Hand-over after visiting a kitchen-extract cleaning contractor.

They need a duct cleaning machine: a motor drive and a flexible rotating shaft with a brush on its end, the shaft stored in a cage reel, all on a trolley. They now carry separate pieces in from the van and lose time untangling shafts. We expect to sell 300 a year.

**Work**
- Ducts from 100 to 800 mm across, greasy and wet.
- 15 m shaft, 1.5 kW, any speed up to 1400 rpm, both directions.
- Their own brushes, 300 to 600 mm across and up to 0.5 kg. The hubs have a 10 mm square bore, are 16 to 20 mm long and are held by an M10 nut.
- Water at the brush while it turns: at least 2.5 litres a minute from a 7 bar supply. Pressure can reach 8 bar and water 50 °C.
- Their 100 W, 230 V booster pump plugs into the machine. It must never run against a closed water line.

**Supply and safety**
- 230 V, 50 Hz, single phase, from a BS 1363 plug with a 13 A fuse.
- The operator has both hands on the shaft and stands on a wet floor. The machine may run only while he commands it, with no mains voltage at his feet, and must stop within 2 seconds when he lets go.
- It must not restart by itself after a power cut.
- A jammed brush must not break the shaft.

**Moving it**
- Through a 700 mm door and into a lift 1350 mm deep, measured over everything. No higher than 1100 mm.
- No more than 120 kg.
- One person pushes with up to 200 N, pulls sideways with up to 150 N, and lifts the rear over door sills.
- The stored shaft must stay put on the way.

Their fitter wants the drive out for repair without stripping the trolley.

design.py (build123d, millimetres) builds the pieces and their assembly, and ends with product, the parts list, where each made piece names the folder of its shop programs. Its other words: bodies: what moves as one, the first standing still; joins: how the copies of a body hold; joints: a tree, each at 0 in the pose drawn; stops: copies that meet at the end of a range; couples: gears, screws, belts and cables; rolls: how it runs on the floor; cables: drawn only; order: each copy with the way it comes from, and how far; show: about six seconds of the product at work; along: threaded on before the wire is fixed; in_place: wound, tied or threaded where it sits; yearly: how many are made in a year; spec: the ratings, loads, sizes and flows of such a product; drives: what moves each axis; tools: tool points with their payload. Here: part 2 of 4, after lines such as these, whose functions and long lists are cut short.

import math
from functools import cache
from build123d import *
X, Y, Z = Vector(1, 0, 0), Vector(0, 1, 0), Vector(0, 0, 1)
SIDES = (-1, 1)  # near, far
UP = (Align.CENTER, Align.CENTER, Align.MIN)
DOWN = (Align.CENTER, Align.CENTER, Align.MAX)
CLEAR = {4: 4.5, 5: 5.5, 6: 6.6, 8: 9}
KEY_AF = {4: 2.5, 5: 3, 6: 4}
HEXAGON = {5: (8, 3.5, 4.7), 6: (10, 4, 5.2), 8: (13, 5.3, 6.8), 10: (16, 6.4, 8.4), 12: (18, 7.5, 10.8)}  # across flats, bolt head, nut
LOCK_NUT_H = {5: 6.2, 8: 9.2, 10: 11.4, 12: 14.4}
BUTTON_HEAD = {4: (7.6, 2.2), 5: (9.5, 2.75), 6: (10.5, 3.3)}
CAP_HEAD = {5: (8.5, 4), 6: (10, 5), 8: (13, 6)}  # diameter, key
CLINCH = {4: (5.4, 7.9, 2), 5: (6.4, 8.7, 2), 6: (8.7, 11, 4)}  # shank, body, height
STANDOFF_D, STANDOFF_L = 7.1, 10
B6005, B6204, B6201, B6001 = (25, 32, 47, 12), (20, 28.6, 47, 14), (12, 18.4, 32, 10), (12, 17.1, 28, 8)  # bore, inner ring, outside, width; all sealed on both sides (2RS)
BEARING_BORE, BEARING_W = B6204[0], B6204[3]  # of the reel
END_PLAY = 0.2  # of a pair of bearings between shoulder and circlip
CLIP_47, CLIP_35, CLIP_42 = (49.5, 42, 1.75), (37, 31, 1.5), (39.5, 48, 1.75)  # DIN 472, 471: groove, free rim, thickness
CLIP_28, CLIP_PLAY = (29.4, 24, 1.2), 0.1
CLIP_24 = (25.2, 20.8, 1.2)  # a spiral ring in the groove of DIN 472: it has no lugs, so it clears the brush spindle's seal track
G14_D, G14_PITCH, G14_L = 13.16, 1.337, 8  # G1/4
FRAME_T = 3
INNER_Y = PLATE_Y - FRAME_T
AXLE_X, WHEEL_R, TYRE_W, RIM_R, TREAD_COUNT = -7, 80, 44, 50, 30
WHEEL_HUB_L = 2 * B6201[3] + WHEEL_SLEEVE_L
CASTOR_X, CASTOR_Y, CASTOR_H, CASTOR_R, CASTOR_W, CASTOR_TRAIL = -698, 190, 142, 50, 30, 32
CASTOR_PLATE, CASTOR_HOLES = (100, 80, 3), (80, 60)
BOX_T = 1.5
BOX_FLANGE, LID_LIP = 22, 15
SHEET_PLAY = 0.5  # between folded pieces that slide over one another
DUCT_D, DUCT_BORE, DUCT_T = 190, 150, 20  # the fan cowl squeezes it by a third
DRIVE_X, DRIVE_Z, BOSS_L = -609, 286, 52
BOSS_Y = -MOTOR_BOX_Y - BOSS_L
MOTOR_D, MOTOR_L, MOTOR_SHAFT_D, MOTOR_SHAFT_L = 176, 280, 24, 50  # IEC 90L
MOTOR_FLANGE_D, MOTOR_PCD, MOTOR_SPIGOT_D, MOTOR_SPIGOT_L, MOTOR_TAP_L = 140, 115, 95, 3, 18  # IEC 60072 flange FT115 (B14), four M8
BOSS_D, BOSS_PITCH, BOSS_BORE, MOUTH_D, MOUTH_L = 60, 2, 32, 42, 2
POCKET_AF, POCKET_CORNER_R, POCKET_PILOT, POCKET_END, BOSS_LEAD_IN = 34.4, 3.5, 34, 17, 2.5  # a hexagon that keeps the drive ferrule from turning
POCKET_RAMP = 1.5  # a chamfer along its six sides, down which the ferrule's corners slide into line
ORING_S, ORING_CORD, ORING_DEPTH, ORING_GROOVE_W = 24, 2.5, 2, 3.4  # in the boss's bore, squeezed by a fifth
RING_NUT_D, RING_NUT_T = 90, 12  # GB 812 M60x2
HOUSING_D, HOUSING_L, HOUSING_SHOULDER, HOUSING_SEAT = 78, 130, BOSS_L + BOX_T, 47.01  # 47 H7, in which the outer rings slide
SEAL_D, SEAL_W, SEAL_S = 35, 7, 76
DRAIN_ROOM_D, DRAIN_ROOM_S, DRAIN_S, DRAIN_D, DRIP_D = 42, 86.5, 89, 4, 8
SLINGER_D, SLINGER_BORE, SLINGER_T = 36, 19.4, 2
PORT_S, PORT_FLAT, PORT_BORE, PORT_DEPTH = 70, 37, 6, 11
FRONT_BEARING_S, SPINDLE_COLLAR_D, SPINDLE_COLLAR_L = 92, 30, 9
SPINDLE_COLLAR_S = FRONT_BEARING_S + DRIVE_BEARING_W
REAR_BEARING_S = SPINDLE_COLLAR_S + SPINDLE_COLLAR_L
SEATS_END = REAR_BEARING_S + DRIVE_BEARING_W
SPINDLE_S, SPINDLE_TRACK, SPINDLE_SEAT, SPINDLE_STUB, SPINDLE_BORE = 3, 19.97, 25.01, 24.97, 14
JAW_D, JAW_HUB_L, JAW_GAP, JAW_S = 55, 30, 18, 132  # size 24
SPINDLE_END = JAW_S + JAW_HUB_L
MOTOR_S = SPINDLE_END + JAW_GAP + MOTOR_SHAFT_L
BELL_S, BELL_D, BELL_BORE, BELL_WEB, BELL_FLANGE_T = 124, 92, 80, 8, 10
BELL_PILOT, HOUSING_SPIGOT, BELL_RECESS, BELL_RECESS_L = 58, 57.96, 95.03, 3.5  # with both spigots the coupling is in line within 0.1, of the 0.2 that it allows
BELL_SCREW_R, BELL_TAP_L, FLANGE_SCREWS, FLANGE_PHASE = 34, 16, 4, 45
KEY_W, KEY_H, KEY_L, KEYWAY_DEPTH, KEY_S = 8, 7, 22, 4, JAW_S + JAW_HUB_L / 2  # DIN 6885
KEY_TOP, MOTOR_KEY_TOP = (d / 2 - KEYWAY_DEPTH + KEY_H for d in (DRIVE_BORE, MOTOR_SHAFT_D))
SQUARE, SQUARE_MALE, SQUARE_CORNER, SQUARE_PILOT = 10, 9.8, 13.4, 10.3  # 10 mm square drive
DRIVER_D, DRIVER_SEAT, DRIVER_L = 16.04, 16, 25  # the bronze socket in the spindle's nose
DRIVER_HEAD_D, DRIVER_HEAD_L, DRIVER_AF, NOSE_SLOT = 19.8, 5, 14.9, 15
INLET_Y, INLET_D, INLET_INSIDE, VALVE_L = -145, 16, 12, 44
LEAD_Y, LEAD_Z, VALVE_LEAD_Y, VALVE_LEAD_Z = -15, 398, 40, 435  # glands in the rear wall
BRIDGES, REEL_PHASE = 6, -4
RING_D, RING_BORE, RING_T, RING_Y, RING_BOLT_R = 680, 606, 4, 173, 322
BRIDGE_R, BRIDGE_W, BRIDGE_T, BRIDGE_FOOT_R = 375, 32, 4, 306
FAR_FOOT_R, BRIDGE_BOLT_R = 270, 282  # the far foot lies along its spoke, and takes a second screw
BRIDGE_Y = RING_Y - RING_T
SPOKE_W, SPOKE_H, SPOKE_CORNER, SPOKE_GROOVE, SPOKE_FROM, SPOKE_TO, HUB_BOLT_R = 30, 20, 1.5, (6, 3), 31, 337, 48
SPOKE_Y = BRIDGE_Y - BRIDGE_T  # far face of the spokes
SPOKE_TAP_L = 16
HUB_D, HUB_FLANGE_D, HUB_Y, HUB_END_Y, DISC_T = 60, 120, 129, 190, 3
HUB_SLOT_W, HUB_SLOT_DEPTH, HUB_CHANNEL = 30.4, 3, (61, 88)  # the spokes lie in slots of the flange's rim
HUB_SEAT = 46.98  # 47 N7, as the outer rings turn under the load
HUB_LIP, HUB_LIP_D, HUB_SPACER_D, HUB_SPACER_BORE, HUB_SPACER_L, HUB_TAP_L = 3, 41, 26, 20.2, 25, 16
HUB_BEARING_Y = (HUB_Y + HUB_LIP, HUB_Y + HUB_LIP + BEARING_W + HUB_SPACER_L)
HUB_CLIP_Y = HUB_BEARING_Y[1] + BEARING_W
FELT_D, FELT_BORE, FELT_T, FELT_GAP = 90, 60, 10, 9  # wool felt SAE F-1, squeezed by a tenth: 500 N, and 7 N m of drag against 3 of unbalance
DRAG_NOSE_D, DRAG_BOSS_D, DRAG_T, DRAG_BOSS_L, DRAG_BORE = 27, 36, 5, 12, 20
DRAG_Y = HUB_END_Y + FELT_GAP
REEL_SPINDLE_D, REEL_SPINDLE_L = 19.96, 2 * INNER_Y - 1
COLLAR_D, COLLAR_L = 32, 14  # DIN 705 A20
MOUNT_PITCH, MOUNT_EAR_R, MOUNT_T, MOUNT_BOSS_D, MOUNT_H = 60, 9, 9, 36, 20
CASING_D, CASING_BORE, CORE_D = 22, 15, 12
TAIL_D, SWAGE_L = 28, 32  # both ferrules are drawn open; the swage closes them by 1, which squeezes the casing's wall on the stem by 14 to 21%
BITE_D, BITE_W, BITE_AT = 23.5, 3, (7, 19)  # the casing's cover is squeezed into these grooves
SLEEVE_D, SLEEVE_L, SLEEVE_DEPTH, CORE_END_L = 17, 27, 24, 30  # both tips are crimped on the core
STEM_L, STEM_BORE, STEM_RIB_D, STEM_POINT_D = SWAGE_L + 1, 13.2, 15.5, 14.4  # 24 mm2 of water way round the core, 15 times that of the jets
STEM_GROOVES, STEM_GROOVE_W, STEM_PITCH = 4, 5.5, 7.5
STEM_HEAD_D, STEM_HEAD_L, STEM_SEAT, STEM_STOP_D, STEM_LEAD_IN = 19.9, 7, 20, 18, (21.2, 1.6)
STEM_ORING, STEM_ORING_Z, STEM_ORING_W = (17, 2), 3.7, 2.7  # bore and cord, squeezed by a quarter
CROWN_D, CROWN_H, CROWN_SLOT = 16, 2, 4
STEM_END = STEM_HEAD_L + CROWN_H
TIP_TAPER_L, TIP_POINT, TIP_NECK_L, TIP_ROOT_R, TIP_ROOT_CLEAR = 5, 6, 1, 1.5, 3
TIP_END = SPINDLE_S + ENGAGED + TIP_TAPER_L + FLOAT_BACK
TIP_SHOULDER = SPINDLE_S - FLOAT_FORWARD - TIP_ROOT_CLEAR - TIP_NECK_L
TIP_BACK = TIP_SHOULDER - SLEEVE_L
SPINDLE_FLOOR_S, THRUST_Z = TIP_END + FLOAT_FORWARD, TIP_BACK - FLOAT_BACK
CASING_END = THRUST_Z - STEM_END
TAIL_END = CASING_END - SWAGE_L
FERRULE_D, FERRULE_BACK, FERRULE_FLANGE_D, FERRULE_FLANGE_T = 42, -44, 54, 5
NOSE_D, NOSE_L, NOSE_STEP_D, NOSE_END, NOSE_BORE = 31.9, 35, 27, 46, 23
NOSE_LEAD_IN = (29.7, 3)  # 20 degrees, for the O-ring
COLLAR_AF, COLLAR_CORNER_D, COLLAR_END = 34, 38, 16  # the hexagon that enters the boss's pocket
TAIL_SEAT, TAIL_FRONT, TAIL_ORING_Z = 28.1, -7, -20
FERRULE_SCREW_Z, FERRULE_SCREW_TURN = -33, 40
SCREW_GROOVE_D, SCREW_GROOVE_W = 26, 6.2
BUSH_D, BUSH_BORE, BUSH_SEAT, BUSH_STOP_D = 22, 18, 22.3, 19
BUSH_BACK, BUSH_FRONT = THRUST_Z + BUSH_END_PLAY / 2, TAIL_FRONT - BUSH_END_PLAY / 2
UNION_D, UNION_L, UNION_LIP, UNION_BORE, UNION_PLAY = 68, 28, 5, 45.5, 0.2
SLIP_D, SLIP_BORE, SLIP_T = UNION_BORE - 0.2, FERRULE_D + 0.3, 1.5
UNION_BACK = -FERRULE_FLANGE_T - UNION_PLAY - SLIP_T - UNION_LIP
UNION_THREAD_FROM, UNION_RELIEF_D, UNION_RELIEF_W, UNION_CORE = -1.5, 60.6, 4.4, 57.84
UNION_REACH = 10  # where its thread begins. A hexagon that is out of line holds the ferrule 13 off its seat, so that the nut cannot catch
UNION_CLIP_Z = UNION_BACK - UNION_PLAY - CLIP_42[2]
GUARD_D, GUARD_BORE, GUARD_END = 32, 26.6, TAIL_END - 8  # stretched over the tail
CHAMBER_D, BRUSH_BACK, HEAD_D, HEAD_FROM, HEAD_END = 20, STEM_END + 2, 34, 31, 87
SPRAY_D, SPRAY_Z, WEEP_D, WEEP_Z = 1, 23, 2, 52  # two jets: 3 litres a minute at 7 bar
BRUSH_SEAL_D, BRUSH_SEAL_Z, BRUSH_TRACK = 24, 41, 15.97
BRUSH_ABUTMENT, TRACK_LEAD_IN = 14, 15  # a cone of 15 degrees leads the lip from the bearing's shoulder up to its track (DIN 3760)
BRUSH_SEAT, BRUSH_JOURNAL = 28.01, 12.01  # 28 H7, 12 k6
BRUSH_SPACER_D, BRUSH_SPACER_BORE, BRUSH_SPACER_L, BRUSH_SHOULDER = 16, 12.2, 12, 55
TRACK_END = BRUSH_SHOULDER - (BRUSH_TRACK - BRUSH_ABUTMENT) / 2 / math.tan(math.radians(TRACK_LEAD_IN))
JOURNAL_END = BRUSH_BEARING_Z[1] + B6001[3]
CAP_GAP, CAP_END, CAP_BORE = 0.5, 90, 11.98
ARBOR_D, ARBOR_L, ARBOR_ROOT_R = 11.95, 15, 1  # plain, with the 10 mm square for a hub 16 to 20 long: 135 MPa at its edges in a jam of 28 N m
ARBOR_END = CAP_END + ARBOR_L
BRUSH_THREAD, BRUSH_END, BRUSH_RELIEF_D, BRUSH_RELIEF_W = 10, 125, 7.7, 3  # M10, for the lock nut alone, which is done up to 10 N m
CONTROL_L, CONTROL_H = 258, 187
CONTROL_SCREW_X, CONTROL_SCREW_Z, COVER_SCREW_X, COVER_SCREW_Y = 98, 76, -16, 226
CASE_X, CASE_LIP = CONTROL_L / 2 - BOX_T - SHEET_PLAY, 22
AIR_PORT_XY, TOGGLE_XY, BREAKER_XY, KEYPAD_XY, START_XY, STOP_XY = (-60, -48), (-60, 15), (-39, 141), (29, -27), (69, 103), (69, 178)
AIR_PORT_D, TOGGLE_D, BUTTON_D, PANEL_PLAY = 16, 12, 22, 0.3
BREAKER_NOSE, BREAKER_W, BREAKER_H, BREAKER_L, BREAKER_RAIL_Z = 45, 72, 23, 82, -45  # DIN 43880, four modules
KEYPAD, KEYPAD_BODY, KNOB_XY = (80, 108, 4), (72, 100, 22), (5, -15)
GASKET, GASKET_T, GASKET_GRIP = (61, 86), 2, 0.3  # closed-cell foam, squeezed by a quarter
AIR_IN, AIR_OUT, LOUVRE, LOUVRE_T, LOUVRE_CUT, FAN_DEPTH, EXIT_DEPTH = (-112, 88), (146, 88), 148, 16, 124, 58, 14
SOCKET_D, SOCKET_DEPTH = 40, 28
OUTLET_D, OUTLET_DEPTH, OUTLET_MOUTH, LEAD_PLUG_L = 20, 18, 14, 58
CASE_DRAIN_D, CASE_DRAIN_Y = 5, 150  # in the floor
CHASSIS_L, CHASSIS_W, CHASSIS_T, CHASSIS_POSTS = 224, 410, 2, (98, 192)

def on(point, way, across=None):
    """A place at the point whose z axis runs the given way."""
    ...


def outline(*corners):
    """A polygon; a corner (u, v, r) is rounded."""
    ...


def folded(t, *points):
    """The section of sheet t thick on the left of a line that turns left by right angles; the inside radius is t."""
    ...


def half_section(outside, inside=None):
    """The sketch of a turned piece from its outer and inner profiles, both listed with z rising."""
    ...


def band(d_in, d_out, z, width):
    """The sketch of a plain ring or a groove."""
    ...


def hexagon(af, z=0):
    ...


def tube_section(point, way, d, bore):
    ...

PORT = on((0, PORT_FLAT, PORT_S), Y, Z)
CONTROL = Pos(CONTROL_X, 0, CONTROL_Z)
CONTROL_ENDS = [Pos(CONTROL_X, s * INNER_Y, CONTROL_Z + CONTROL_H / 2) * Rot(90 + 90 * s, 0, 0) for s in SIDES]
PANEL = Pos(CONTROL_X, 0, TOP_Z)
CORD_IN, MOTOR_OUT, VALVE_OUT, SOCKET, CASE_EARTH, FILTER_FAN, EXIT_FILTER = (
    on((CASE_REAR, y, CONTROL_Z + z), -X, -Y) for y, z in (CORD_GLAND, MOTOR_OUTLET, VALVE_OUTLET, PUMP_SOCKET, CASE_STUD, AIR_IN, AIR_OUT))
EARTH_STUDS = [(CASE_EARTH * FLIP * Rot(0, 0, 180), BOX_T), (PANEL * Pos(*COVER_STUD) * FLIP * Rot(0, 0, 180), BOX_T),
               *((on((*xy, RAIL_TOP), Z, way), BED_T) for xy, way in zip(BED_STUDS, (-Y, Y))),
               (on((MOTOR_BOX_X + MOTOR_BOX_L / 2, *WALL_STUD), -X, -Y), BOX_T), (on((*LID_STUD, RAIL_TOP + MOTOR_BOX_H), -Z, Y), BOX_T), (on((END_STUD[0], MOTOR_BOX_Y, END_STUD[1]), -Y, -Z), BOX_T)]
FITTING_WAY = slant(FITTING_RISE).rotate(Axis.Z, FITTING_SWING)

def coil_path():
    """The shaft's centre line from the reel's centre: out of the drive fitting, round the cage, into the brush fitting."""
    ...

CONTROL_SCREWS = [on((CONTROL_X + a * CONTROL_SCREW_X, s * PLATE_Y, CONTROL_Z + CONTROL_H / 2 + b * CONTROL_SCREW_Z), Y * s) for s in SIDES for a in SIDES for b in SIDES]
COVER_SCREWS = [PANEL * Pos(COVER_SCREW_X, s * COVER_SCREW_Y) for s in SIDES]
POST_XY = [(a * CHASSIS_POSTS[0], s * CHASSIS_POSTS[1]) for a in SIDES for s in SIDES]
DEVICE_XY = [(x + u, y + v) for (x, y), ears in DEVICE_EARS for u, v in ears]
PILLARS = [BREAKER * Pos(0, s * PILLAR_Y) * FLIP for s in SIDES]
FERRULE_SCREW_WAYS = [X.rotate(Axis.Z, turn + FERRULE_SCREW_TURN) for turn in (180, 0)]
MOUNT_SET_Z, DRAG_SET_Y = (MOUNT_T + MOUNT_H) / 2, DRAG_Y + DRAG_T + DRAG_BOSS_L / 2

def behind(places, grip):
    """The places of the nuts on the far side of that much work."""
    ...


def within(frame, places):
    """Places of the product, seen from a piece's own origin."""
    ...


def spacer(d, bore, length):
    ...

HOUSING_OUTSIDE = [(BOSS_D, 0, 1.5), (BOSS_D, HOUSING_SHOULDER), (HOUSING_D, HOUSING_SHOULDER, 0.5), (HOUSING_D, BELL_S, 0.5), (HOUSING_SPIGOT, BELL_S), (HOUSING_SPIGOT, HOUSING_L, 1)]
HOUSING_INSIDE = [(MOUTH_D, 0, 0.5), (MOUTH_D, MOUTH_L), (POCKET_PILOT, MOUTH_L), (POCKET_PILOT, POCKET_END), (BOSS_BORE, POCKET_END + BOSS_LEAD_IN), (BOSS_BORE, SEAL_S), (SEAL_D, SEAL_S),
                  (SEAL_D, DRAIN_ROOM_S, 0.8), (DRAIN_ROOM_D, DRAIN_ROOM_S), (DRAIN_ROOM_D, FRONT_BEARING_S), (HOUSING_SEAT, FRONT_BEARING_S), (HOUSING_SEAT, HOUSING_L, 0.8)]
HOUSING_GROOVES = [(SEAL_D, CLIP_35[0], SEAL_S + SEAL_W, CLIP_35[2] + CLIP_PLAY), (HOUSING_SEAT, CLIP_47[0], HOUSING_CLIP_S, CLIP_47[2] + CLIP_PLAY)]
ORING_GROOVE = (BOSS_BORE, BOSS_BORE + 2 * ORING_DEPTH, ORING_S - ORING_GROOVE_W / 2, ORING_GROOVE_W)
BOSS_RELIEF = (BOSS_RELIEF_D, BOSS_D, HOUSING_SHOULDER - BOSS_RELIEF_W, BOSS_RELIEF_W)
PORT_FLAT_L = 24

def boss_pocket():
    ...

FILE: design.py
@cache
def make_connector_housing():
    """The boss, M60x2, with its hexagon and the O-ring for the ferrule's nose; behind the wall the water chamber with its G1/4 port, the seal, a drain, two bearings and the spigot for the bell."""
    with BuildPart() as housing:
        revolve(half_section(HOUSING_OUTSIDE, HOUSING_INSIDE), Axis.Z)
        for groove in (*HOUSING_GROOVES, ORING_GROOVE, BOSS_RELIEF):
            revolve(band(*groove), Axis.Z, mode=Mode.SUBTRACT)
        extrude(boss_pocket(), amount=POCKET_END, mode=Mode.SUBTRACT)
        floor = housing.faces().filter_by(Plane.XY).filter_by_position(Axis.Z, MOUTH_L - 0.1, MOUTH_L + 0.1)[0]
        chamfer(floor.inner_wires()[0].edges(), POCKET_RAMP)
        with Locations(PORT):
            Box(PORT_FLAT_L, HOUSING_D, HOUSING_D, align=UP, mode=Mode.SUBTRACT)
            Hole(G14_D / 2, PORT_DEPTH)
            Hole(PORT_BORE / 2, PORT_FLAT)
        with Locations(on((0, -HOUSING_D / 2, DRAIN_S), -Y)):
            Hole(DRAIN_D / 2, HOUSING_D / 2)
        with Locations((0, 0, BELL_S)):
            with PolarLocations(BELL_SCREW_R, FLANGE_SCREWS, FLANGE_PHASE):
                Hole(2.5, BELL_TAP_L)
    return housing.part


BELL_OUTSIDE = [(BELL_D, BELL_S, 1), (BELL_D, MOTOR_S - BELL_FLANGE_T), (MOTOR_FLANGE_D, MOTOR_S - BELL_FLANGE_T, 0.5), (MOTOR_FLANGE_D, MOTOR_S, 0.5)]
BELL_INSIDE = [(BELL_PILOT, BELL_S, 0.5), (BELL_PILOT, BELL_S + BELL_WEB), (BELL_BORE, BELL_S + BELL_WEB), (BELL_BORE, MOTOR_S - BELL_RECESS_L), (BELL_RECESS, MOTOR_S - BELL_RECESS_L),
               (BELL_RECESS, MOTOR_S, 0.5)]


@cache
def make_bell_housing():
    """Centres the connector on the motor's spigot, and guards the jaw coupling."""
    with BuildPart() as bell:
        revolve(half_section(BELL_OUTSIDE, BELL_INSIDE), Axis.Z)
        for radius, d, s, depth in ((BELL_SCREW_R, 5, BELL_S, BELL_WEB), (MOTOR_PCD / 2, 8, MOTOR_S, BELL_FLANGE_T)):
            with Locations((0, 0, s)):
                with PolarLocations(radius, FLANGE_SCREWS, FLANGE_PHASE):
                    Hole(CLEAR[d] / 2, depth)
    return bell.part


DRIVER_END = SPINDLE_S + DRIVER_L
SPINDLE_STEP_S = FRONT_BEARING_S - 1
SPINDLE_OUTSIDE = [(SPINDLE_TRACK, SPINDLE_S, 0.8), (SPINDLE_TRACK, SPINDLE_STEP_S), (SPINDLE_SEAT, SPINDLE_STEP_S, 0.8), (SPINDLE_SEAT, SPINDLE_COLLAR_S),
                   (SPINDLE_COLLAR_D, SPINDLE_COLLAR_S, 0.3), (SPINDLE_COLLAR_D, REAR_BEARING_S, 0.3), (SPINDLE_SEAT, REAR_BEARING_S), (SPINDLE_SEAT, SEATS_END),
                   (SPINDLE_STUB, SEATS_END + 1), (SPINDLE_STUB, SPINDLE_END, 0.8)]
SPINDLE_INSIDE = [(DRIVER_SEAT, SPINDLE_S), (DRIVER_SEAT, DRIVER_END + 1), (SPINDLE_BORE, DRIVER_END + 1), (SPINDLE_BORE, SPINDLE_FLOOR_S), (0, SPINDLE_FLOOR_S), (0, SPINDLE_END)]


@cache
def make_output_spindle():
    """Stainless, hardened to 52 HRC and ground for the seal. It is hollow behind the socket, where the drive tip's square slides.
    The floor of that bore turns with the tip and is its forward thrust face."""
    with BuildPart() as spindle:
        revolve(half_section(SPINDLE_OUTSIDE, SPINDLE_INSIDE), Axis.Z)
        with Locations((0, 0, SPINDLE_S)):
            Box(NOSE_SLOT, SPINDLE_COLLAR_D, DRIVER_HEAD_L, align=UP, mode=Mode.SUBTRACT)
        with BuildSketch(Plane((0, KEY_TOP - KEY_H, KEY_S), Z, Y)):
            SlotOverall(KEY_L, KEY_W)
        extrude(amount=KEY_H, mode=Mode.SUBTRACT)
    return spindle.part


DRIVER_OUTSIDE = [(DRIVER_HEAD_D, SPINDLE_S, 0.8), (DRIVER_HEAD_D, SPINDLE_S + DRIVER_HEAD_L), (DRIVER_D, SPINDLE_S + DRIVER_HEAD_L), (DRIVER_D, DRIVER_END, 0.5)]
DRIVER_INSIDE = [(SQUARE_PILOT, SPINDLE_S), (SQUARE_PILOT, DRIVER_END)]


@cache
def make_drive_socket():
    """Pressed into the spindle, and driven by its two flats in the spindle's slot. The tip's pyramid turns itself into line on the square edges of its mouth."""
    with BuildPart() as socket:
        revolve(half_section(DRIVER_OUTSIDE, DRIVER_INSIDE), Axis.Z)
        with Locations((0, 0, SPINDLE_S)):
            Box(SQUARE, SQUARE, DRIVER_L, align=UP, mode=Mode.SUBTRACT)
            with GridLocations(DRIVER_AF + DRIVER_HEAD_D, 0, 2, 1):
                Box(DRIVER_HEAD_D, DRIVER_HEAD_D, DRIVER_HEAD_L, align=UP, mode=Mode.SUBTRACT)
    return socket.part


@cache
def make_slinger():
    """Stretched on the spindle; it throws what passes the seal to the drain, away from the bearing."""
    with BuildPart() as slinger:
        revolve(band(SLINGER_BORE, SLINGER_D, 0, SLINGER_T), Axis.Z)
    return slinger.part


# ================================================================ reel
@cache
def make_ring():
    with BuildPart() as ring:
        with BuildSketch():
            Circle(RING_D / 2)
            Circle(RING_BORE / 2, mode=Mode.SUBTRACT)
            with PolarLocations(RING_BOLT_R, BRIDGES):
                Circle(CLEAR[6] / 2, mode=Mode.SUBTRACT)
        extrude(amount=RING_T)
    return ring.part


@cache
def make_bridge():
    """Joins the two rings; the coil springs out against its inner face, x = -BRIDGE_T."""
    near, far = BRIDGE_FOOT_R - BRIDGE_R, FAR_FOOT_R - BRIDGE_R
    with BuildPart() as bridge:
        extrude(Plane.XZ * folded(BRIDGE_T, (near, -BRIDGE_Y), (0, -BRIDGE_Y), (0, BRIDGE_Y), (far, BRIDGE_Y)), amount=BRIDGE_W / 2, both=True)
        ends = bridge.edges().filter_by(Axis.Z).group_by(Axis.X)
        fillet(ends[0] + ends[1], 4)
        with Locations(*[(r - BRIDGE_R, 0, BRIDGE_Y) for r in (RING_BOLT_R, BRIDGE_BOLT_R)]):
            Hole(CLEAR[6] / 2, BRIDGE_T)
        with Locations((RING_BOLT_R - BRIDGE_R, 0, -BRIDGE_Y)):
            Hole(CLINCH[6][0] / 2, BRIDGE_T)
    return bridge.part


def spoke_section():
    """The section of the extruded bar, with a groove along each narrow side."""
    u, v, (wide, deep) = SPOKE_W / 2, SPOKE_H / 2, SPOKE_GROOVE
    side = [(u, -v, SPOKE_CORNER), (u, -wide / 2, 0.5), (u - deep, -wide / 2, 0.5), (u - deep, wide / 2, 0.5), (u, wide / 2, 0.5), (u, v, SPOKE_CORNER)]
    return outline(*side, *[(-a, -b, r) for a, b, r in side])


@cache
def make_spoke():
    """Solid, so that its screws need no nuts or sleeves."""
    with BuildPart() as spoke:
        extrude(Plane.YZ * spoke_section(), amount=SPOKE_TO - SPOKE_FROM)
        with Locations((HUB_BOLT_R - SPOKE_FROM, 0)):
            Hole(CLEAR[6] / 2, SPOKE_H)
        with Locations(*[(r - SPOKE_FROM, 0, SPOKE_H / 2) for r in (BRIDGE_BOLT_R, RING_BOLT_R)]):
            Hole(3, SPOKE_TAP_L)
    return spoke.part


HUB_RIM_Y = SPOKE_Y - HUB_SLOT_DEPTH
HUB_OUTSIDE = [(HUB_D, HUB_Y, 1), (HUB_D, HUB_RIM_Y), (HUB_FLANGE_D, HUB_RIM_Y, 0.5), (HUB_FLANGE_D, HUB_END_Y, 0.5)]
HUB_INSIDE = [(HUB_LIP_D, HUB_Y), (HUB_LIP_D, HUB_BEARING_Y[0]), (HUB_SEAT, HUB_BEARING_Y[0]), (HUB_SEAT, HUB_END_Y, 0.8)]
HUB_GROOVE = (HUB_SEAT, CLIP_47[0], HUB_CLIP_Y, CLIP_47[2] + CLIP_PLAY)


@cache
def make_reel_hub():
    with BuildPart() as hub:
        revolve(half_section(HUB_OUTSIDE, HUB_INSIDE), Axis.Z)
        for groove in (HUB_GROOVE, (*HUB_CHANNEL, HUB_RIM_Y, HUB_SLOT_DEPTH)):
            revolve(band(*groove), Axis.Z, mode=Mode.SUBTRACT)
        with Locations((0, 0, SPOKE_Y)):
            with PolarLocations(HUB_BOLT_R, BRIDGES):
                Box(SPOKE_W, HUB_SLOT_W, HUB_SLOT_DEPTH, align=DOWN, mode=Mode.SUBTRACT)
                Hole(3, HUB_TAP_L)
    return hub.part


@cache
def make_hub_disc():
    with BuildPart() as disc:
        with BuildSketch():
            Circle(HUB_FLANGE_D / 2)
            Circle(HUB_D / 2 + 0.25, mode=Mode.SUBTRACT)
            with PolarLocations(HUB_BOLT_R, BRIDGES):
                Circle(CLEAR[6] / 2, mode=Mode.SUBTRACT)
        extrude(amount=DISC_T)
    return disc.part


@cache
def make_hub_spacer():
    return spacer(HUB_SPACER_D, HUB_SPACER_BORE, HUB_SPACER_L)


REEL_SPINDLE_OUTSIDE = [(REEL_SPINDLE_D, -REEL_SPINDLE_L / 2, 1), (REEL_SPINDLE_D, REEL_SPINDLE_L / 2, 1)]


@cache
def make_reel_spindle():
    with BuildPart() as spindle:
        revolve(half_section(REEL_SPINDLE_OUTSIDE), Axis.Z)
    return spindle.part


DRAG_END = DRAG_Y + DRAG_T + DRAG_BOSS_L
DRAG_OUTSIDE = [(DRAG_NOSE_D, HUB_CLIP_Y, 0.3), (DRAG_NOSE_D, DRAG_Y), (FELT_D, DRAG_Y, 0.5), (FELT_D, DRAG_Y + DRAG_T, 0.5), (DRAG_BOSS_D, DRAG_Y + DRAG_T), (DRAG_BOSS_D, DRAG_END, 0.5)]
DRAG_INSIDE = [(DRAG_BORE, HUB_CLIP_Y, 0.5), (DRAG_BORE, DRAG_END)]


@cache
def make_drag_collar():
    """Its nose bears on the far bearing, which sets the squeeze of the felt."""
    with BuildPart() as collar:
        revolve(half_section(DRAG_OUTSIDE, DRAG_INSIDE), Axis.Z)
        with Locations(*[on(way * DRAG_BOSS_D / 2 + Z * DRAG_SET_Y, way) for way in (X, Y)]):
            Hole(3, DRAG_BOSS_D / 2)
    return collar.part


@cache
def make_drag_felt():
    with BuildPart() as felt:
        revolve(band(FELT_BORE, FELT_D, 0, FELT_T), Axis.Z)
    return felt.part


def mount_outline():
    """An oval flange: straight flanks from the boss to both ears."""
    lean = math.asin((MOUNT_BOSS_D / 2 - MOUNT_EAR_R) / (MOUNT_PITCH / 2))
    u, v = MOUNT_BOSS_D / 2 / math.sin(lean), MOUNT_BOSS_D / 2 / math.cos(lean)
    return outline((u, 0, MOUNT_EAR_R), (0, v, MOUNT_BOSS_D / 2), (-u, 0, MOUNT_EAR_R), (0, -v, MOUNT_BOSS_D / 2))


@cache
def make_spindle_flange():
    with BuildPart() as flange:
        extrude(mount_outline(), amount=MOUNT_T)
        Cylinder(MOUNT_BOSS_D / 2 - 1, MOUNT_H, align=UP)
        Hole(DRAG_BORE / 2)
        with GridLocations(MOUNT_PITCH, 0, 2, 1):
            Hole(3)
        with Locations(on((MOUNT_BOSS_D / 2, 0, MOUNT_SET_Z), X)):
            Hole(3, MOUNT_BOSS_D / 2)
    return flange.part


# ================================================================ fittings of the flexible shaft
def bite_grooves(tail_end):
    return [(CASING_D, BITE_D, tail_end + z, BITE_W) for z in BITE_AT]


def stem_seat(end):
    """A ferrule's bore, from its mouth to the rib that the stem's head stops on; the casing ends at that z."""
    mouth, lead_in = STEM_LEAD_IN
    return [(CASING_D, end - SWAGE_L, 0.8), (CASING_D, end), (mouth, end), (STEM_SEAT, end + lead_in), (STEM_SEAT, end + STEM_HEAD_L), (STEM_STOP_D, end + STEM_HEAD_L), (STEM_STOP_D, end + STEM_END)]


STEM_OUTSIDE = [(STEM_POINT_D, -STEM_L), (STEM_RIB_D, 1.5 - STEM_L), (STEM_RIB_D, 0), (STEM_HEAD_D, 0, 0.3), (STEM_HEAD_D, STEM_HEAD_L, 0.4), (CROWN_D, STEM_HEAD_L), (CROWN_D, STEM_END)]
STEM_INSIDE = [(STEM_BORE, -STEM_L, 0.3), (STEM_BORE, STEM_END)]
STEM_GRIP_GROOVES = [(CASING_BORE, STEM_RIB_D, -STEM_PITCH * k, STEM_GROOVE_W) for k in range(STEM_GROOVES, 0, -1)]
STEM_ORING_GROOVE = (STEM_ORING[0], STEM_HEAD_D, STEM_ORING_Z - STEM_ORING_W / 2, STEM_ORING_W)


@cache
def make_casing_stem():
    """One in each end of the casing. The swage squeezes the liner on its ribs, and its O-ring seals in the ferrule, so that the cut braid stays dry.
    At the drive end its crown is the tip's rear thrust face, whose slots pass the water."""
    with BuildPart() as stem:
        revolve(half_section(STEM_OUTSIDE, STEM_INSIDE), Axis.Z)
        for groove in (*STEM_GRIP_GROOVES, STEM_ORING_GROOVE):
            revolve(band(*groove), Axis.Z, mode=Mode.SUBTRACT)
        with Locations((0, 0, STEM_HEAD_L)):
            with PolarLocations(0, 2, angular_range=180):
                Box(STEM_HEAD_D, CROWN_SLOT, CROWN_H, align=UP, mode=Mode.SUBTRACT)
    return stem.part


TAIL_OUTSIDE = [(TAIL_D, TAIL_END, 0.8), (TAIL_D, TAIL_FRONT, 1)]
TAIL_INSIDE = stem_seat(CASING_END) + [(BUSH_SEAT, THRUST_Z), (BUSH_SEAT, TAIL_FRONT, 0.5)]
SCREW_GROOVE = (SCREW_GROOVE_D, TAIL_D, FERRULE_SCREW_Z - SCREW_GROOVE_W / 2, SCREW_GROOVE_W)


@cache
def make_casing_ferrule():
    """At the drive end: swaged on the casing over its stem, and long enough for the tip's float. The set screws of the drive ferrule stand in its groove."""
    with BuildPart() as ferrule:
        revolve(half_section(TAIL_OUTSIDE, TAIL_INSIDE), Axis.Z)
        for groove in (*bite_grooves(TAIL_END), SCREW_GROOVE):
            revolve(band(*groove), Axis.Z, mode=Mode.SUBTRACT)
    return ferrule.part


HEAD_OUTSIDE = [(TAIL_D, -SWAGE_L, 0.8), (TAIL_D, HEAD_FROM), (HEAD_D, HEAD_FROM + (HEAD_D - TAIL_D) / 2), (HEAD_D, HEAD_END, 0.5)]
HEAD_INSIDE = stem_seat(0) + [(CHAMBER_D, STEM_END), (CHAMBER_D, BRUSH_SEAL_Z), (BRUSH_SEAL_D, BRUSH_SEAL_Z), (BRUSH_SEAL_D, BRUSH_SHOULDER, 0.5),
                              (BRUSH_SEAT, BRUSH_SHOULDER), (BRUSH_SEAT, HEAD_END, 0.5)]
HEAD_GROOVES = [(BRUSH_SEAL_D, CLIP_24[0], BRUSH_SEAL_Z + SEAL_W, CLIP_24[2] + CLIP_PLAY), (BRUSH_SEAT, CLIP_28[0], JOURNAL_END + END_PLAY, CLIP_28[2] + CLIP_PLAY)]


@cache
def make_brush_ferrule():
    """Swaged on the casing over its stem, while it is empty. Water leaves by two jets behind the seal; two weep holes keep its bearings dry."""
    with BuildPart() as ferrule:
        revolve(half_section(HEAD_OUTSIDE, HEAD_INSIDE), Axis.Z)
        for groove in (*bite_grooves(-SWAGE_L), *HEAD_GROOVES):
            revolve(band(*groove), Axis.Z, mode=Mode.SUBTRACT)
        for d, z in ((SPRAY_D, SPRAY_Z), (WEEP_D, WEEP_Z)):
            with Locations(on((0, 0, z), X)):
                Hole(d / 2, HEAD_D)
    return ferrule.part


FERRULE_OUTSIDE = [(FERRULE_D, FERRULE_BACK, 1.5), (FERRULE_D, -FERRULE_FLANGE_T), (FERRULE_FLANGE_D, -FERRULE_FLANGE_T, 0.3), (FERRULE_FLANGE_D, 0, 0.5), (COLLAR_CORNER_D, 0),
                   (COLLAR_CORNER_D, COLLAR_END, 1), (NOSE_D, COLLAR_END), (NOSE_D, NOSE_L - NOSE_LEAD_IN[1]), (NOSE_LEAD_IN[0], NOSE_L), (NOSE_STEP_D, NOSE_L), (NOSE_STEP_D, NOSE_END, 0.8)]
FERRULE_INSIDE = [(TAIL_SEAT, FERRULE_BACK, 0.5), (TAIL_SEAT, TAIL_FRONT), (BUSH_STOP_D, TAIL_FRONT), (BUSH_STOP_D, 0), (NOSE_BORE, 0), (NOSE_BORE, NOSE_END, 0.8)]
TAIL_ORING_GROOVE = (TAIL_SEAT, TAIL_D + 2 * ORING_DEPTH, TAIL_ORING_Z - ORING_GROOVE_W / 2, ORING_GROOVE_W)
UNION_CLIP_GROOVE = (CLIP_42[0], FERRULE_D, UNION_CLIP_Z, CLIP_42[2] + CLIP_PLAY)


@cache
def make_drive_ferrule():
    """Its nose enters the boss and passes over the spindle; water runs in through the gap. The hexagon takes the casing's twist, so that the nut stays tight.
    It is pushed in by hand until the hexagon has entered; only then does the nut reach its thread, and draw the nose into the O-ring."""
    with BuildPart() as ferrule:
        revolve(half_section(FERRULE_OUTSIDE, FERRULE_INSIDE), Axis.Z)
        for groove in (TAIL_ORING_GROOVE, UNION_CLIP_GROOVE):
            revolve(band(*groove), Axis.Z, mode=Mode.SUBTRACT)
        with BuildSketch():
            Circle(FERRULE_FLANGE_D / 2)
            RegularPolygon(COLLAR_AF / 2, 6, major_radius=False, mode=Mode.SUBTRACT)
        extrude(amount=COLLAR_END, mode=Mode.SUBTRACT)
        with Locations(on((0, 0, FERRULE_SCREW_Z), FERRULE_SCREW_WAYS[0])):
            Hole(3, FERRULE_D)
    return ferrule.part


UNION_END = UNION_BACK + UNION_L
UNION_OUTSIDE = [(UNION_D, UNION_BACK, 1.5), (UNION_D, UNION_END, 1)]
UNION_INSIDE = [(UNION_BORE, UNION_BACK), (UNION_BORE, UNION_BACK + UNION_LIP, 0.5), (UNION_CORE, UNION_BACK + UNION_LIP),
                (UNION_CORE, UNION_THREAD_FROM), (BOSS_D, UNION_THREAD_FROM), (BOSS_D, UNION_REACH), (UNION_RELIEF_D, UNION_REACH), (UNION_RELIEF_D, UNION_END, 0.5)]
UNION_RELIEF = (UNION_CORE, UNION_RELIEF_D, UNION_THREAD_FROM - UNION_RELIEF_W, UNION_RELIEF_W)


@cache
def make_union_nut():
    """Its plain mouth passes over the boss's thread while the ferrule's hexagon finds its place."""
    with BuildPart() as nut:
        revolve(half_section(UNION_OUTSIDE, UNION_INSIDE), Axis.Z)
        revolve(band(*UNION_RELIEF), Axis.Z, mode=Mode.SUBTRACT)
    return nut.part


SLIP_OUTSIDE = [(SLIP_D, 0, 0.5), (SLIP_D, UNION_LIP), (FERRULE_FLANGE_D, UNION_LIP), (FERRULE_FLANGE_D, UNION_LIP + SLIP_T)]
SLIP_INSIDE = [(SLIP_BORE, 0, 0.3), (SLIP_BORE, UNION_LIP + SLIP_T)]


@cache
def make_nut_bush():
    """Lets the union nut turn on the ferrule without twisting the casing; it lies loose between flange and circlip."""
    with BuildPart() as bush:
        revolve(half_section(SLIP_OUTSIDE, SLIP_INSIDE), Axis.Z)
    return bush.part

@cache
def make_tip_bush():
    """Lines the casing ferrule. The tip's sleeve runs loosely in it, in the water, and is centred by the socket alone."""
    with BuildPart() as bush:
        revolve(band(BUSH_BORE, BUSH_D, BUSH_BACK, BUSH_FRONT - BUSH_BACK), Axis.Z)
    return bush.part


def core_sleeve(back):
    return [(SLEEVE_D, back, 0.5), (SLEEVE_D, back + SLEEVE_L - 0.5)]


def core_socket(back, end):
    return [(CORE_D, back), (CORE_D, back + SLEEVE_DEPTH), (0, back + SLEEVE_DEPTH), (0, end)]


TIP_OUTSIDE = core_sleeve(TIP_BACK) + [(SLEEVE_D - 1, TIP_SHOULDER), (SQUARE_CORNER, TIP_SHOULDER), (SQUARE_CORNER, TIP_END)]
BRUSH_OUTSIDE = core_sleeve(BRUSH_BACK) + [(BRUSH_TRACK, BRUSH_BACK + SLEEVE_L), (BRUSH_TRACK, TRACK_END), (BRUSH_ABUTMENT, BRUSH_SHOULDER), (BRUSH_JOURNAL, BRUSH_SHOULDER), (BRUSH_JOURNAL, CAP_END),
                                           (ARBOR_D, CAP_END + 1), (ARBOR_D, ARBOR_END, 0.4), (BRUSH_THREAD, ARBOR_END), (BRUSH_THREAD, BRUSH_END, 1.1)]
BRUSH_RELIEF = (BRUSH_RELIEF_D, BRUSH_THREAD, ARBOR_END, BRUSH_RELIEF_W)


def four_flanks(*corners):
    """The sketches of what is milled off each side of a square."""
    return [Plane.XZ.rotated((0, 0, turn)) * outline(*corners) for turn in range(0, 360, 90)]


@cache
def make_drive_tip():
    """Crimped on the core. Its long square slides through the socket, and ends in a pyramid, whose flat point meets the spindle's floor before the root can reach the socket."""
    flat, root = SQUARE_MALE / 2, TIP_SHOULDER + TIP_NECK_L
    with BuildPart() as tip:
        revolve(half_section(TIP_OUTSIDE, core_socket(TIP_BACK, TIP_END)), Axis.Z)
        for flank in four_flanks((flat, root, TIP_ROOT_R), (flat, TIP_END - TIP_TAPER_L), (TIP_POINT / 2, TIP_END), (SQUARE, TIP_END), (SQUARE, root)):
            extrude(flank, amount=SQUARE, both=True, mode=Mode.SUBTRACT)
    return tip.part


@cache
def make_brush_spindle():
    """Crimped on the core; its seal track is hardened. A brush's hub slides on the square, which drives it either way, and the lock nut clamps it on the grit cap."""
    flat, root = SQUARE / 2, CAP_END - ARBOR_ROOT_R
    with BuildPart() as spindle:
        revolve(half_section(BRUSH_OUTSIDE, core_socket(BRUSH_BACK, BRUSH_END)), Axis.Z)
        revolve(band(*BRUSH_RELIEF), Axis.Z, mode=Mode.SUBTRACT)
        for flank in four_flanks((flat, root, ARBOR_ROOT_R), (flat, ARBOR_END), (SQUARE, ARBOR_END), (SQUARE, root)):
            extrude(flank, amount=SQUARE, both=True, mode=Mode.SUBTRACT)
    return spindle.part


@cache
def make_brush_spacer():
    return spacer(BRUSH_SPACER_D, BRUSH_SPACER_BORE, BRUSH_SPACER_L)


CAP_OUTSIDE = [(BRUSH_SPACER_D, JOURNAL_END, 0.3), (BRUSH_SPACER_D, HEAD_END + CAP_GAP), (HEAD_D, HEAD_END + CAP_GAP, 0.3), (HEAD_D, CAP_END, 0.8)]
CAP_INSIDE = [(CAP_BORE, JOURNAL_END, 0.3), (CAP_BORE, CAP_END)]


@cache
def make_grit_cap():
    """Pressed on the spindle, close before the ferrule; the brush's hub seats on it, and through it clamps both inner rings."""
    with BuildPart() as cap:
        revolve(half_section(CAP_OUTSIDE, CAP_INSIDE), Axis.Z)
    return cap.part


# ================================================================ control box
@cache
def make_control_box():
    """Rear wall, floor and front lip. Air passes only through the two filters, and the floor has two drains."""
    with BuildPart() as case:
        extrude(Plane.XZ * folded(BOX_T, (-CASE_X, CONTROL_H - 4), (-CASE_X, 0), (CASE_X, 0), (CASE_X, CASE_LIP)), amount=INNER_Y, both=True)
        with Locations(*within(CONTROL, [FILTER_FAN, EXIT_FILTER])):
            Box(LOUVRE_CUT + PANEL_PLAY, LOUVRE_CUT + PANEL_PLAY, BOX_T, align=DOWN, mode=Mode.SUBTRACT)
        for d, at in ((16, CORD_IN), (OUTLET_D, MOTOR_OUT), (OUTLET_D, VALVE_OUT), (SOCKET_D, SOCKET), (5 - PANEL_PLAY, CASE_EARTH)):
            with Locations(*within(CONTROL, [at])):
                Hole((d + PANEL_PLAY) / 2, BOX_T)
        with GridLocations(0, 2 * CASE_DRAIN_Y, 1, 2):
            Hole(CASE_DRAIN_D / 2, BOX_T)
        with Locations(*POST_XY):
            Hole(STANDOFF_D / 2, BOX_T)
    return case.part


@cache
def make_control_box_end():
    """The same piece at both ends, turned over."""
    half, web = CONTROL_H / 2 - BOX_T, CASE_X - BOX_T
    with BuildPart() as end:
        extrude(Plane.YZ * folded(BOX_T, (BOX_FLANGE, half), (0, half), (0, -half), (BOX_FLANGE, -half)), amount=web - 3, both=True)
        Box(2 * web, BOX_T, 2 * half - 6 * BOX_T, align=(Align.CENTER, Align.MIN, Align.CENTER))
        with Locations(*within(CONTROL_ENDS[0], behind(CONTROL_SCREWS[:4], FRAME_T))):
            Hole(CLINCH[5][0] / 2, BOX_T)
        with Locations((COVER_SCREW_X, INNER_Y - COVER_SCREW_Y)):
            Hole(CLINCH[4][0] / 2, half)
    return end.part


@cache
def make_control_cover():
    """The panel, the front wall and a lip at the rear."""
    half = CONTROL_L / 2
    with BuildPart() as cover:
        extrude(Plane.XZ * folded(BOX_T, (half, -CONTROL_H), (half, 0), (-half, 0), (-half, -LID_LIP)), amount=INNER_Y - 2 * SHEET_PLAY, both=True)
        with BuildSketch():
            for d, points in ((AIR_PORT_D, [AIR_PORT_XY]), (TOGGLE_D, [TOGGLE_XY]), (BUTTON_D, [START_XY, STOP_XY])):
                with Locations(*points):
                    Circle((d + PANEL_PLAY) / 2)
            with Locations(BREAKER_XY):
                Rectangle(BREAKER_NOSE + 1, BREAKER_W + 1)
            with Locations(KEYPAD_XY):
                Rectangle(KEYPAD_BODY[0] + PANEL_PLAY, KEYPAD_BODY[1] + PANEL_PLAY)
        extrude(amount=-BOX_T, mode=Mode.SUBTRACT)
        for d, places in ((CLEAR[4], COVER_SCREWS), (4, PILLARS), (5, [EARTH_STUDS[1][0]])):
            with Locations(*within(PANEL, places)):
                Hole(d / 2, BOX_T)
    return cover.part


@cache
def make_breaker_gasket():
    """Glued under the cover; it hugs the breaker's nose."""
    with BuildPart() as gasket:
        with BuildSketch():
            RectangleRounded(*GASKET, 4)
            Rectangle(BREAKER_NOSE - 2 * GASKET_GRIP, BREAKER_W - 2 * GASKET_GRIP, mode=Mode.SUBTRACT)
        extrude(amount=GASKET_T)
    return gasket.part


@cache
def make_mounting_plate():
    with BuildPart() as plate:
        with BuildSketch():
            RectangleRounded(CHASSIS_L, CHASSIS_W, 5)
            with Locations(*POST_XY):
                Circle(CLEAR[4] / 2, mode=Mode.SUBTRACT)
            with Locations(*DEVICE_XY):
                Circle(CLINCH[4][0] / 2, mode=Mode.SUBTRACT)
        extrude(amount=-CHASSIS_T)
    return plate.part


# ================================================================ bought: fasteners and bearings
def shank(d, length):
    return [(d, -length, 0.12 * d), (d, 0)]


@cache
def make_button_screw(d, length):
    across, high = BUTTON_HEAD[d]
    with BuildPart() as screw:
        with BuildSketch(Plane.XZ):
            with BuildLine():
                Polyline((across / 4, high), (0, high), (0, 0), (across / 2, 0), (across / 2, 0.15 * high))
                RadiusArc((across / 4, high), (across / 2, 0.15 * high), across / 2)
            make_face()
        revolve(axis=Axis.Z)
        revolve(half_section(shank(d, length)), Axis.Z)
        extrude(hexagon(KEY_AF[d], high), amount=-0.6 * high, mode=Mode.SUBTRACT)
    return screw.part


@cache
def make_cap_screw(d, length):
    across, key = CAP_HEAD[d]
    with BuildPart() as screw:
        revolve(half_section(shank(d, length) + [(across, 0), (across, d, 0.1 * d)]), Axis.Z)
        extrude(hexagon(key, d), amount=-0.55 * d, mode=Mode.SUBTRACT)
    return screw.part


@cache
def make_hex_bolt(d, length):
    af, high, _ = HEXAGON[d]
    with BuildPart() as bolt:
        extrude(hexagon(af), amount=high)
        revolve(half_section([(1.18 * af, 0), (1.18 * af, high - 0.06 * af), (0.98 * af, high)]), Axis.Z, mode=Mode.INTERSECT)
        revolve(half_section(shank(d, length)), Axis.Z)
    return bolt.part


@cache
def make_set_screw(d, length):
    with BuildPart() as screw:
        revolve(half_section(shank(d, length)), Axis.Z)
        extrude(hexagon(d / 2), amount=-3, mode=Mode.SUBTRACT)
    return screw.part


@cache
def make_nut(d, af, high):
    with BuildPart() as nut:
        extrude(hexagon(af), amount=high)
        revolve(half_section([(0.98 * af, 0), (1.18 * af, 0.05 * af), (1.18 * af, high - 0.05 * af), (0.98 * af, high)], [(d, 0), (d, high)]), Axis.Z, mode=Mode.INTERSECT)
    return nut.part


@cache
def make_lock_nut(d):
    af, _, high = HEXAGON[d]
    with BuildPart() as nut:
        add(make_nut(d, af, high))
        revolve(half_section([(0.94 * af, high), (0.94 * af, LOCK_NUT_H[d], 0.07 * af)], [(d, high), (d, LOCK_NUT_H[d])]), Axis.Z)
    return nut.part


@cache
def make_plain_ring(d_in, d_out, width):
    """Standoffs, the inner rings of bearings, and the yellow ring round the stop button."""
    with BuildPart() as ring:
        revolve(band(d_in, d_out, 0, width), Axis.Z)
    return ring.part


@cache
def make_clinch_nut(d):
    neck, body, high = CLINCH[d]
    with BuildPart() as nut:
        revolve(half_section([(neck, -0.9), (neck, 0), (body, 0), (body, high)], [(d, -0.9), (d, high)]), Axis.Z)
    return nut.part


@cache
def make_pin(d, length):
    """Clinch studs."""
    with BuildPart() as pin:
        revolve(half_section([(d, 0), (d, length, 0.1 * d)]), Axis.Z)
    return pin.part


def make_inner_ring(size):
    return make_plain_ring(size[0], size[1], size[3])


@cache
def make_outer_ring(size):
    _, inner, d, width = size
    with BuildPart() as ring:
        revolve(half_section([(d, 0, 0.3), (d, width, 0.3)], [(inner + 0.6, 0), (inner + 0.6, width)]), Axis.Z)
    return ring.part


@cache
def make_circlip(size):
    groove, rim, t = size
    with BuildPart() as clip:
        revolve(band(min(groove, rim), max(groove, rim), 0, t), Axis.Z, 335)
    return clip.part


@cache
def make_o_ring(bore, cord):
    with BuildPart() as ring:
        Torus((bore + cord) / 2, cord / 2)
    return ring.part


@cache
def make_lip_seal(track, d):
    """The lip points to the water, and is drawn as it lies stretched on its track."""
    with BuildPart() as seal:
        revolve(half_section([(d, 0, 0.4), (d, SEAL_W)], [(d - 3, 0), (d - 3, 4.5), (track + 4, 4.5), (track + 2.5, 0.5), (track + 0.6, 0.5), (track, 1.2), (track, 2.2), (track + 2, SEAL_W)]), Axis.Z)
    return seal.part


@cache
def make_ring_nut():
    with BuildPart() as nut:
        revolve(half_section([(RING_NUT_D, 0, 1.5), (RING_NUT_D, RING_NUT_T - 3), (RING_NUT_D - 10, RING_NUT_T)], [(BOSS_D, 0), (BOSS_D, RING_NUT_T)]), Axis.Z)
        with PolarLocations(RING_NUT_D / 2, 4, 32):
            Box(7, 8, RING_NUT_T, align=UP, mode=Mode.SUBTRACT)
    return nut.part


@cache
def make_set_collar():
    with BuildPart() as collar:
        revolve(half_section([(COLLAR_D, 0, 1), (COLLAR_D, COLLAR_L, 2)], [(BEARING_BORE, 0), (BEARING_BORE, COLLAR_L)]), Axis.Z)
        with Locations(on((COLLAR_D / 2, 0, COLLAR_L / 2), X)):
            Hole(3, COLLAR_D / 2)
    return collar.part


@cache
def make_key():
    with BuildPart() as key:
        with BuildSketch():
            SlotOverall(KEY_L, KEY_W)
        extrude(amount=KEY_H)
    return key.part


# ================================================================ bought: drive, shaft, wheels, water
MOTOR_TERMINALS, MOTOR_EARTH = (12, LEAD_Z - DRIVE_Z, LEAD_Y - BOSS_Y - MOTOR_S), (-45, 100, 59)


@cache
def make_motor_stator():
    """Flange, frame, terminal box and fan cowl of an IEC 90L motor; z = 0 is the flange's face and the shaft's shoulder."""
    frame_d, frame_l, box_w, box_z, box_top = 156, 200, 90, 59, 136
    with BuildPart() as motor:
        revolve(half_section([(MOTOR_SPIGOT_D, -MOTOR_SPIGOT_L, 0.5), (MOTOR_SPIGOT_D, 0), (MOTOR_FLANGE_D, 0, 0.5), (MOTOR_FLANGE_D, 16), (frame_d, 16, 6), (frame_d, frame_l)]), Axis.Z)
        with PolarLocations(MOTOR_PCD / 2, FLANGE_SCREWS, FLANGE_PHASE):
            Hole(4, MOTOR_TAP_L)
        with Locations((0, 0, 26)):
            with PolarLocations((frame_d + MOTOR_D) / 4 - 1, 24):
                Box((MOTOR_D - frame_d) / 2 + 2, 3, frame_l - 30, align=UP)
        with BuildSketch(Plane((0, 60, box_z), X, Y)):
            RectangleRounded(box_w, box_w, 8)
        extrude(amount=box_top - 60)
        with Locations(on((box_w / 2, *MOTOR_TERMINALS[1:]), X)):
            Cylinder(11, 20, align=UP)
            Hole(5, box_w / 2 - MOTOR_TERMINALS[0])
        revolve(half_section([(MOTOR_D, frame_l - 4), (MOTOR_D, MOTOR_L, 14)],
                             [(0, frame_l - 4), (0, frame_l), (MOTOR_D - 4, frame_l), (MOTOR_D - 4, MOTOR_L - 2, 13), (0, MOTOR_L - 2), (0, MOTOR_L)]), Axis.Z)
        with Locations((0, 0, MOTOR_L)):
            with PolarLocations(46, 16):
                Box(40, 6, 4, mode=Mode.SUBTRACT)
        with Locations((0, 0, frame_l)):
            with PolarLocations(MOTOR_D / 2 - 6, 24, 7.5):
                Box(6, 10, 8, mode=Mode.SUBTRACT)
        revolve(half_section([(25.1, -MOTOR_SPIGOT_L), (25.1, 26), (91, 26), (91, 180), (25.1, 180), (25.1, frame_l)]), Axis.Z, mode=Mode.SUBTRACT)
    return motor.part


@cache
def make_motor_rotor():
    with BuildPart() as rotor:
        revolve(half_section([(MOTOR_SHAFT_D, -MOTOR_SHAFT_L, 1), (MOTOR_SHAFT_D, 0), (25, 0), (25, 26.2), (32, 26.2), (32, 45), (90, 45), (90, 160), (32, 160), (32, 179.8), (25, 179.8),
                              (25, 222), (140, 222), (140, 225), (36, 225), (36, 255)]), Axis.Z)
        with Locations((0, 0, 225)):
            with PolarLocations(43, 7):
                Box(52, 2.5, 30, align=UP)
        with BuildSketch(Plane((0, MOTOR_KEY_TOP, -MOTOR_SHAFT_L / 2), Z, Y)):
            SlotOverall(40, KEY_W)
        extrude(amount=-KEY_H)
    return rotor.part


@cache
def make_fan_duct():
    """A foam ring from the grille to the fan cowl, so that the motor breathes outside air only."""
    with BuildPart() as duct:
        revolve(band(DUCT_BORE, DUCT_D, 0, DUCT_T), Axis.Z)
    return duct.part


def jaw_sectors(count, first, inner_d):
    """Sectors of a sixteenth of a turn: the jaws of a hub, or the arms of the spider."""
    with BuildSketch() as sketch:
        with PolarLocations(0, count, first):
            Polygon((0, 0), *[(JAW_D, s * JAW_D * math.tan(math.pi / 16)) for s in SIDES], align=None)
        Circle(JAW_D / 2, mode=Mode.INTERSECT)
        Circle(inner_d / 2, mode=Mode.SUBTRACT)
    return sketch.sketch


@cache
def make_jaw_hub(bore, key_top, first):
    with BuildPart() as hub:
        revolve(half_section([(JAW_D, -JAW_HUB_L, 1), (JAW_D, 0)], [(bore, -JAW_HUB_L), (bore, 0)]), Axis.Z)
        extrude(jaw_sectors(4, first, 35), amount=JAW_GAP - 1)
        Box(KEY_W, key_top + 0.3, JAW_HUB_L, align=(Align.CENTER, Align.MIN, Align.MAX), mode=Mode.SUBTRACT)
        with Locations(on((0, JAW_D / 2, -JAW_HUB_L / 2), Y)):
            Hole(2.5, JAW_D / 2)
    return hub.part


@cache
def make_jaw_spider():
    with BuildPart() as spider:
        extrude(jaw_sectors(8, 22.5, 30), amount=JAW_GAP)
        revolve(band(26, 34, 0, JAW_GAP), Axis.Z)
    return spider.part


@cache
def make_casing():
    """The shaft's casing as it lies in the cage: the 15 m shaft is drawn 14.6 over its fittings, and its liner and braid are not drawn."""
    with BuildPart() as casing:
        sweep(tube_section(coil_path()[0] @ 0, FITTING_WAY, CASING_D, CASING_BORE), Wire(coil_path()), clean=False)
    return casing.part


@cache
def make_core_end():
    """The straight end of the wound core."""
    with BuildPart() as core:
        revolve(half_section([(CORE_D, -CORE_END_L), (CORE_D, SLEEVE_DEPTH)]), Axis.Z)
    return core.part


@cache
def make_kink_guard():
    with BuildPart() as guard:
        revolve(half_section([(CASING_D + 3, GUARD_END), (GUARD_D, TAIL_END - 2), (GUARD_D, FERRULE_BACK)],
                             [(CASING_D, GUARD_END), (CASING_D, TAIL_END), (GUARD_BORE, TAIL_END), (GUARD_BORE, FERRULE_BACK)]), Axis.Z)
    return guard.part


TYRE_FROM, TYRE_RIB_R, TYRE_RIB_H = -1, 66, 1
TYRE_MIDDLE = TYRE_FROM + TYRE_W / 2


@cache
def make_tyre():
    """Solid rubber with a tread of diamond blocks, and a moulded rib round each wall."""
    z0, z1, depth = TYRE_FROM, TYRE_FROM + TYRE_W, 3
    with BuildPart() as tyre:
        revolve(Plane.XZ * outline((RIM_R, z0 + 2), (RIM_R + 8, z0), (WHEEL_R, z0, 7), (WHEEL_R, z1, 7), (RIM_R + 8, z1), (RIM_R, z1 - 2)), Axis.Z)
        with Locations((0, 0, z0), (0, 0, z1)):
            Torus(TYRE_RIB_R, TYRE_RIB_H)
        for lean in (-38, 38):
            with Locations((0, 0, TYRE_MIDDLE)):
                with PolarLocations(WHEEL_R, TREAD_COUNT):
                    Box(2 * depth + 1, 2.5, 1.4 * TYRE_W, rotation=(lean, 0, 0), mode=Mode.SUBTRACT)
    return tyre.part


@cache
def make_wheel_centre():
    """A dished black centre, blended into its nave and rim, with a seat for a bearing at each end; the sleeve between the inner rings takes the nut's force."""
    seat, w, z0, z1 = B6201[2] / 2 - 0.03, B6201[3] + 0.15, TYRE_FROM + 2, TYRE_FROM + TYRE_W - 2
    inner_dish = [(seat + 5, 0, 1), (seat + 5, 14, 3), (RIM_R - 6, 17, 3), (RIM_R - 2.5, z0, 2), (RIM_R, z0)]
    outer_dish = [(RIM_R, z1), (RIM_R - 2.5, z1, 2), (RIM_R - 7, 25, 4), (seat + 11, 23, 3), (seat + 9, WHEEL_HUB_L, 6)]
    bore = [(seat, WHEEL_HUB_L), (seat, WHEEL_HUB_L - w), (seat - 2.5, WHEEL_HUB_L - w), (seat - 2.5, w), (seat, w), (seat, 0)]
    with BuildPart() as centre:
        revolve(Plane.XZ * outline(*inner_dish, *outer_dish, *bore), Axis.Z)
    return centre.part


CASTOR_RACE_D, CASTOR_RACE_Z = 64, CASTOR_H - 11


@cache
def make_castor_plate():
    length, width, t = CASTOR_PLATE
    with BuildPart() as plate:
        with BuildSketch(Plane.XY.offset(CASTOR_H)):
            RectangleRounded(length, width, 8)
            with GridLocations(*CASTOR_HOLES, 2, 2):
                Circle(CLEAR[8] / 2, mode=Mode.SUBTRACT)
        extrude(amount=-t)
        revolve(half_section([(22, CASTOR_RACE_Z - 12), (22, CASTOR_RACE_Z - 9.1), (12, CASTOR_RACE_Z - 9.1), (12, CASTOR_RACE_Z),
                              (CASTOR_RACE_D, CASTOR_RACE_Z, 2), (CASTOR_RACE_D, CASTOR_H - t)]), Axis.Z)
    return plate.part


@cache
def make_castor_fork():
    gap, t, crown = CASTOR_W / 2 + 3, 3, CASTOR_RACE_Z - 9
    with BuildPart() as fork:
        revolve(band(12.1, CASTOR_RACE_D, crown, CASTOR_RACE_Z - crown), Axis.Z)
        leg = outline((24, crown + 1), (-38, crown + 1), (-CASTOR_TRAIL - 14, CASTOR_R - 13, 11), (-CASTOR_TRAIL + 8, CASTOR_R - 13, 11))
        for s in SIDES:
            extrude(Plane.XZ.offset(s * gap) * leg, amount=s * t)
        pedal = outline((-26, 1), (-46, -11), (-70, -14), (-88, -24), (-87, -27), (-69, -17), (-45, -14), (-26, -3))
        extrude(Plane.XZ.shift_origin((0, 0, crown)) * pedal, amount=gap, both=True)
        with Locations(on((-CASTOR_TRAIL, 0, CASTOR_R), Y)):
            Cylinder(4, 2 * gap + 22)
        for s in SIDES:
            extrude(Plane((-CASTOR_TRAIL, s * (gap + t), CASTOR_R), X, Y * s) * hexagon(13), amount=6)
    return fork.part


@cache
def make_castor_wheel():
    half, hub, d = CASTOR_W / 2, CASTOR_W / 2 + 2.8, 2 * CASTOR_R
    side = [(22, hub), (24, 8), (d - 28, 8), (d - 22, half), (d, half, 4)]
    with BuildPart() as wheel:
        revolve(half_section([(u, -z, *c) for u, z, *c in side] + side[::-1], [(8.1, -hub), (8.1, hub)]), Axis.Z)
    return wheel.part


VALVE_H, VALVE_NECK, COIL_SIZE = 26, 4, (36, 30, 40)
COIL_TOP = (VALVE_L / 2, 0, VALVE_H / 2 + VALVE_NECK + COIL_SIZE[2])
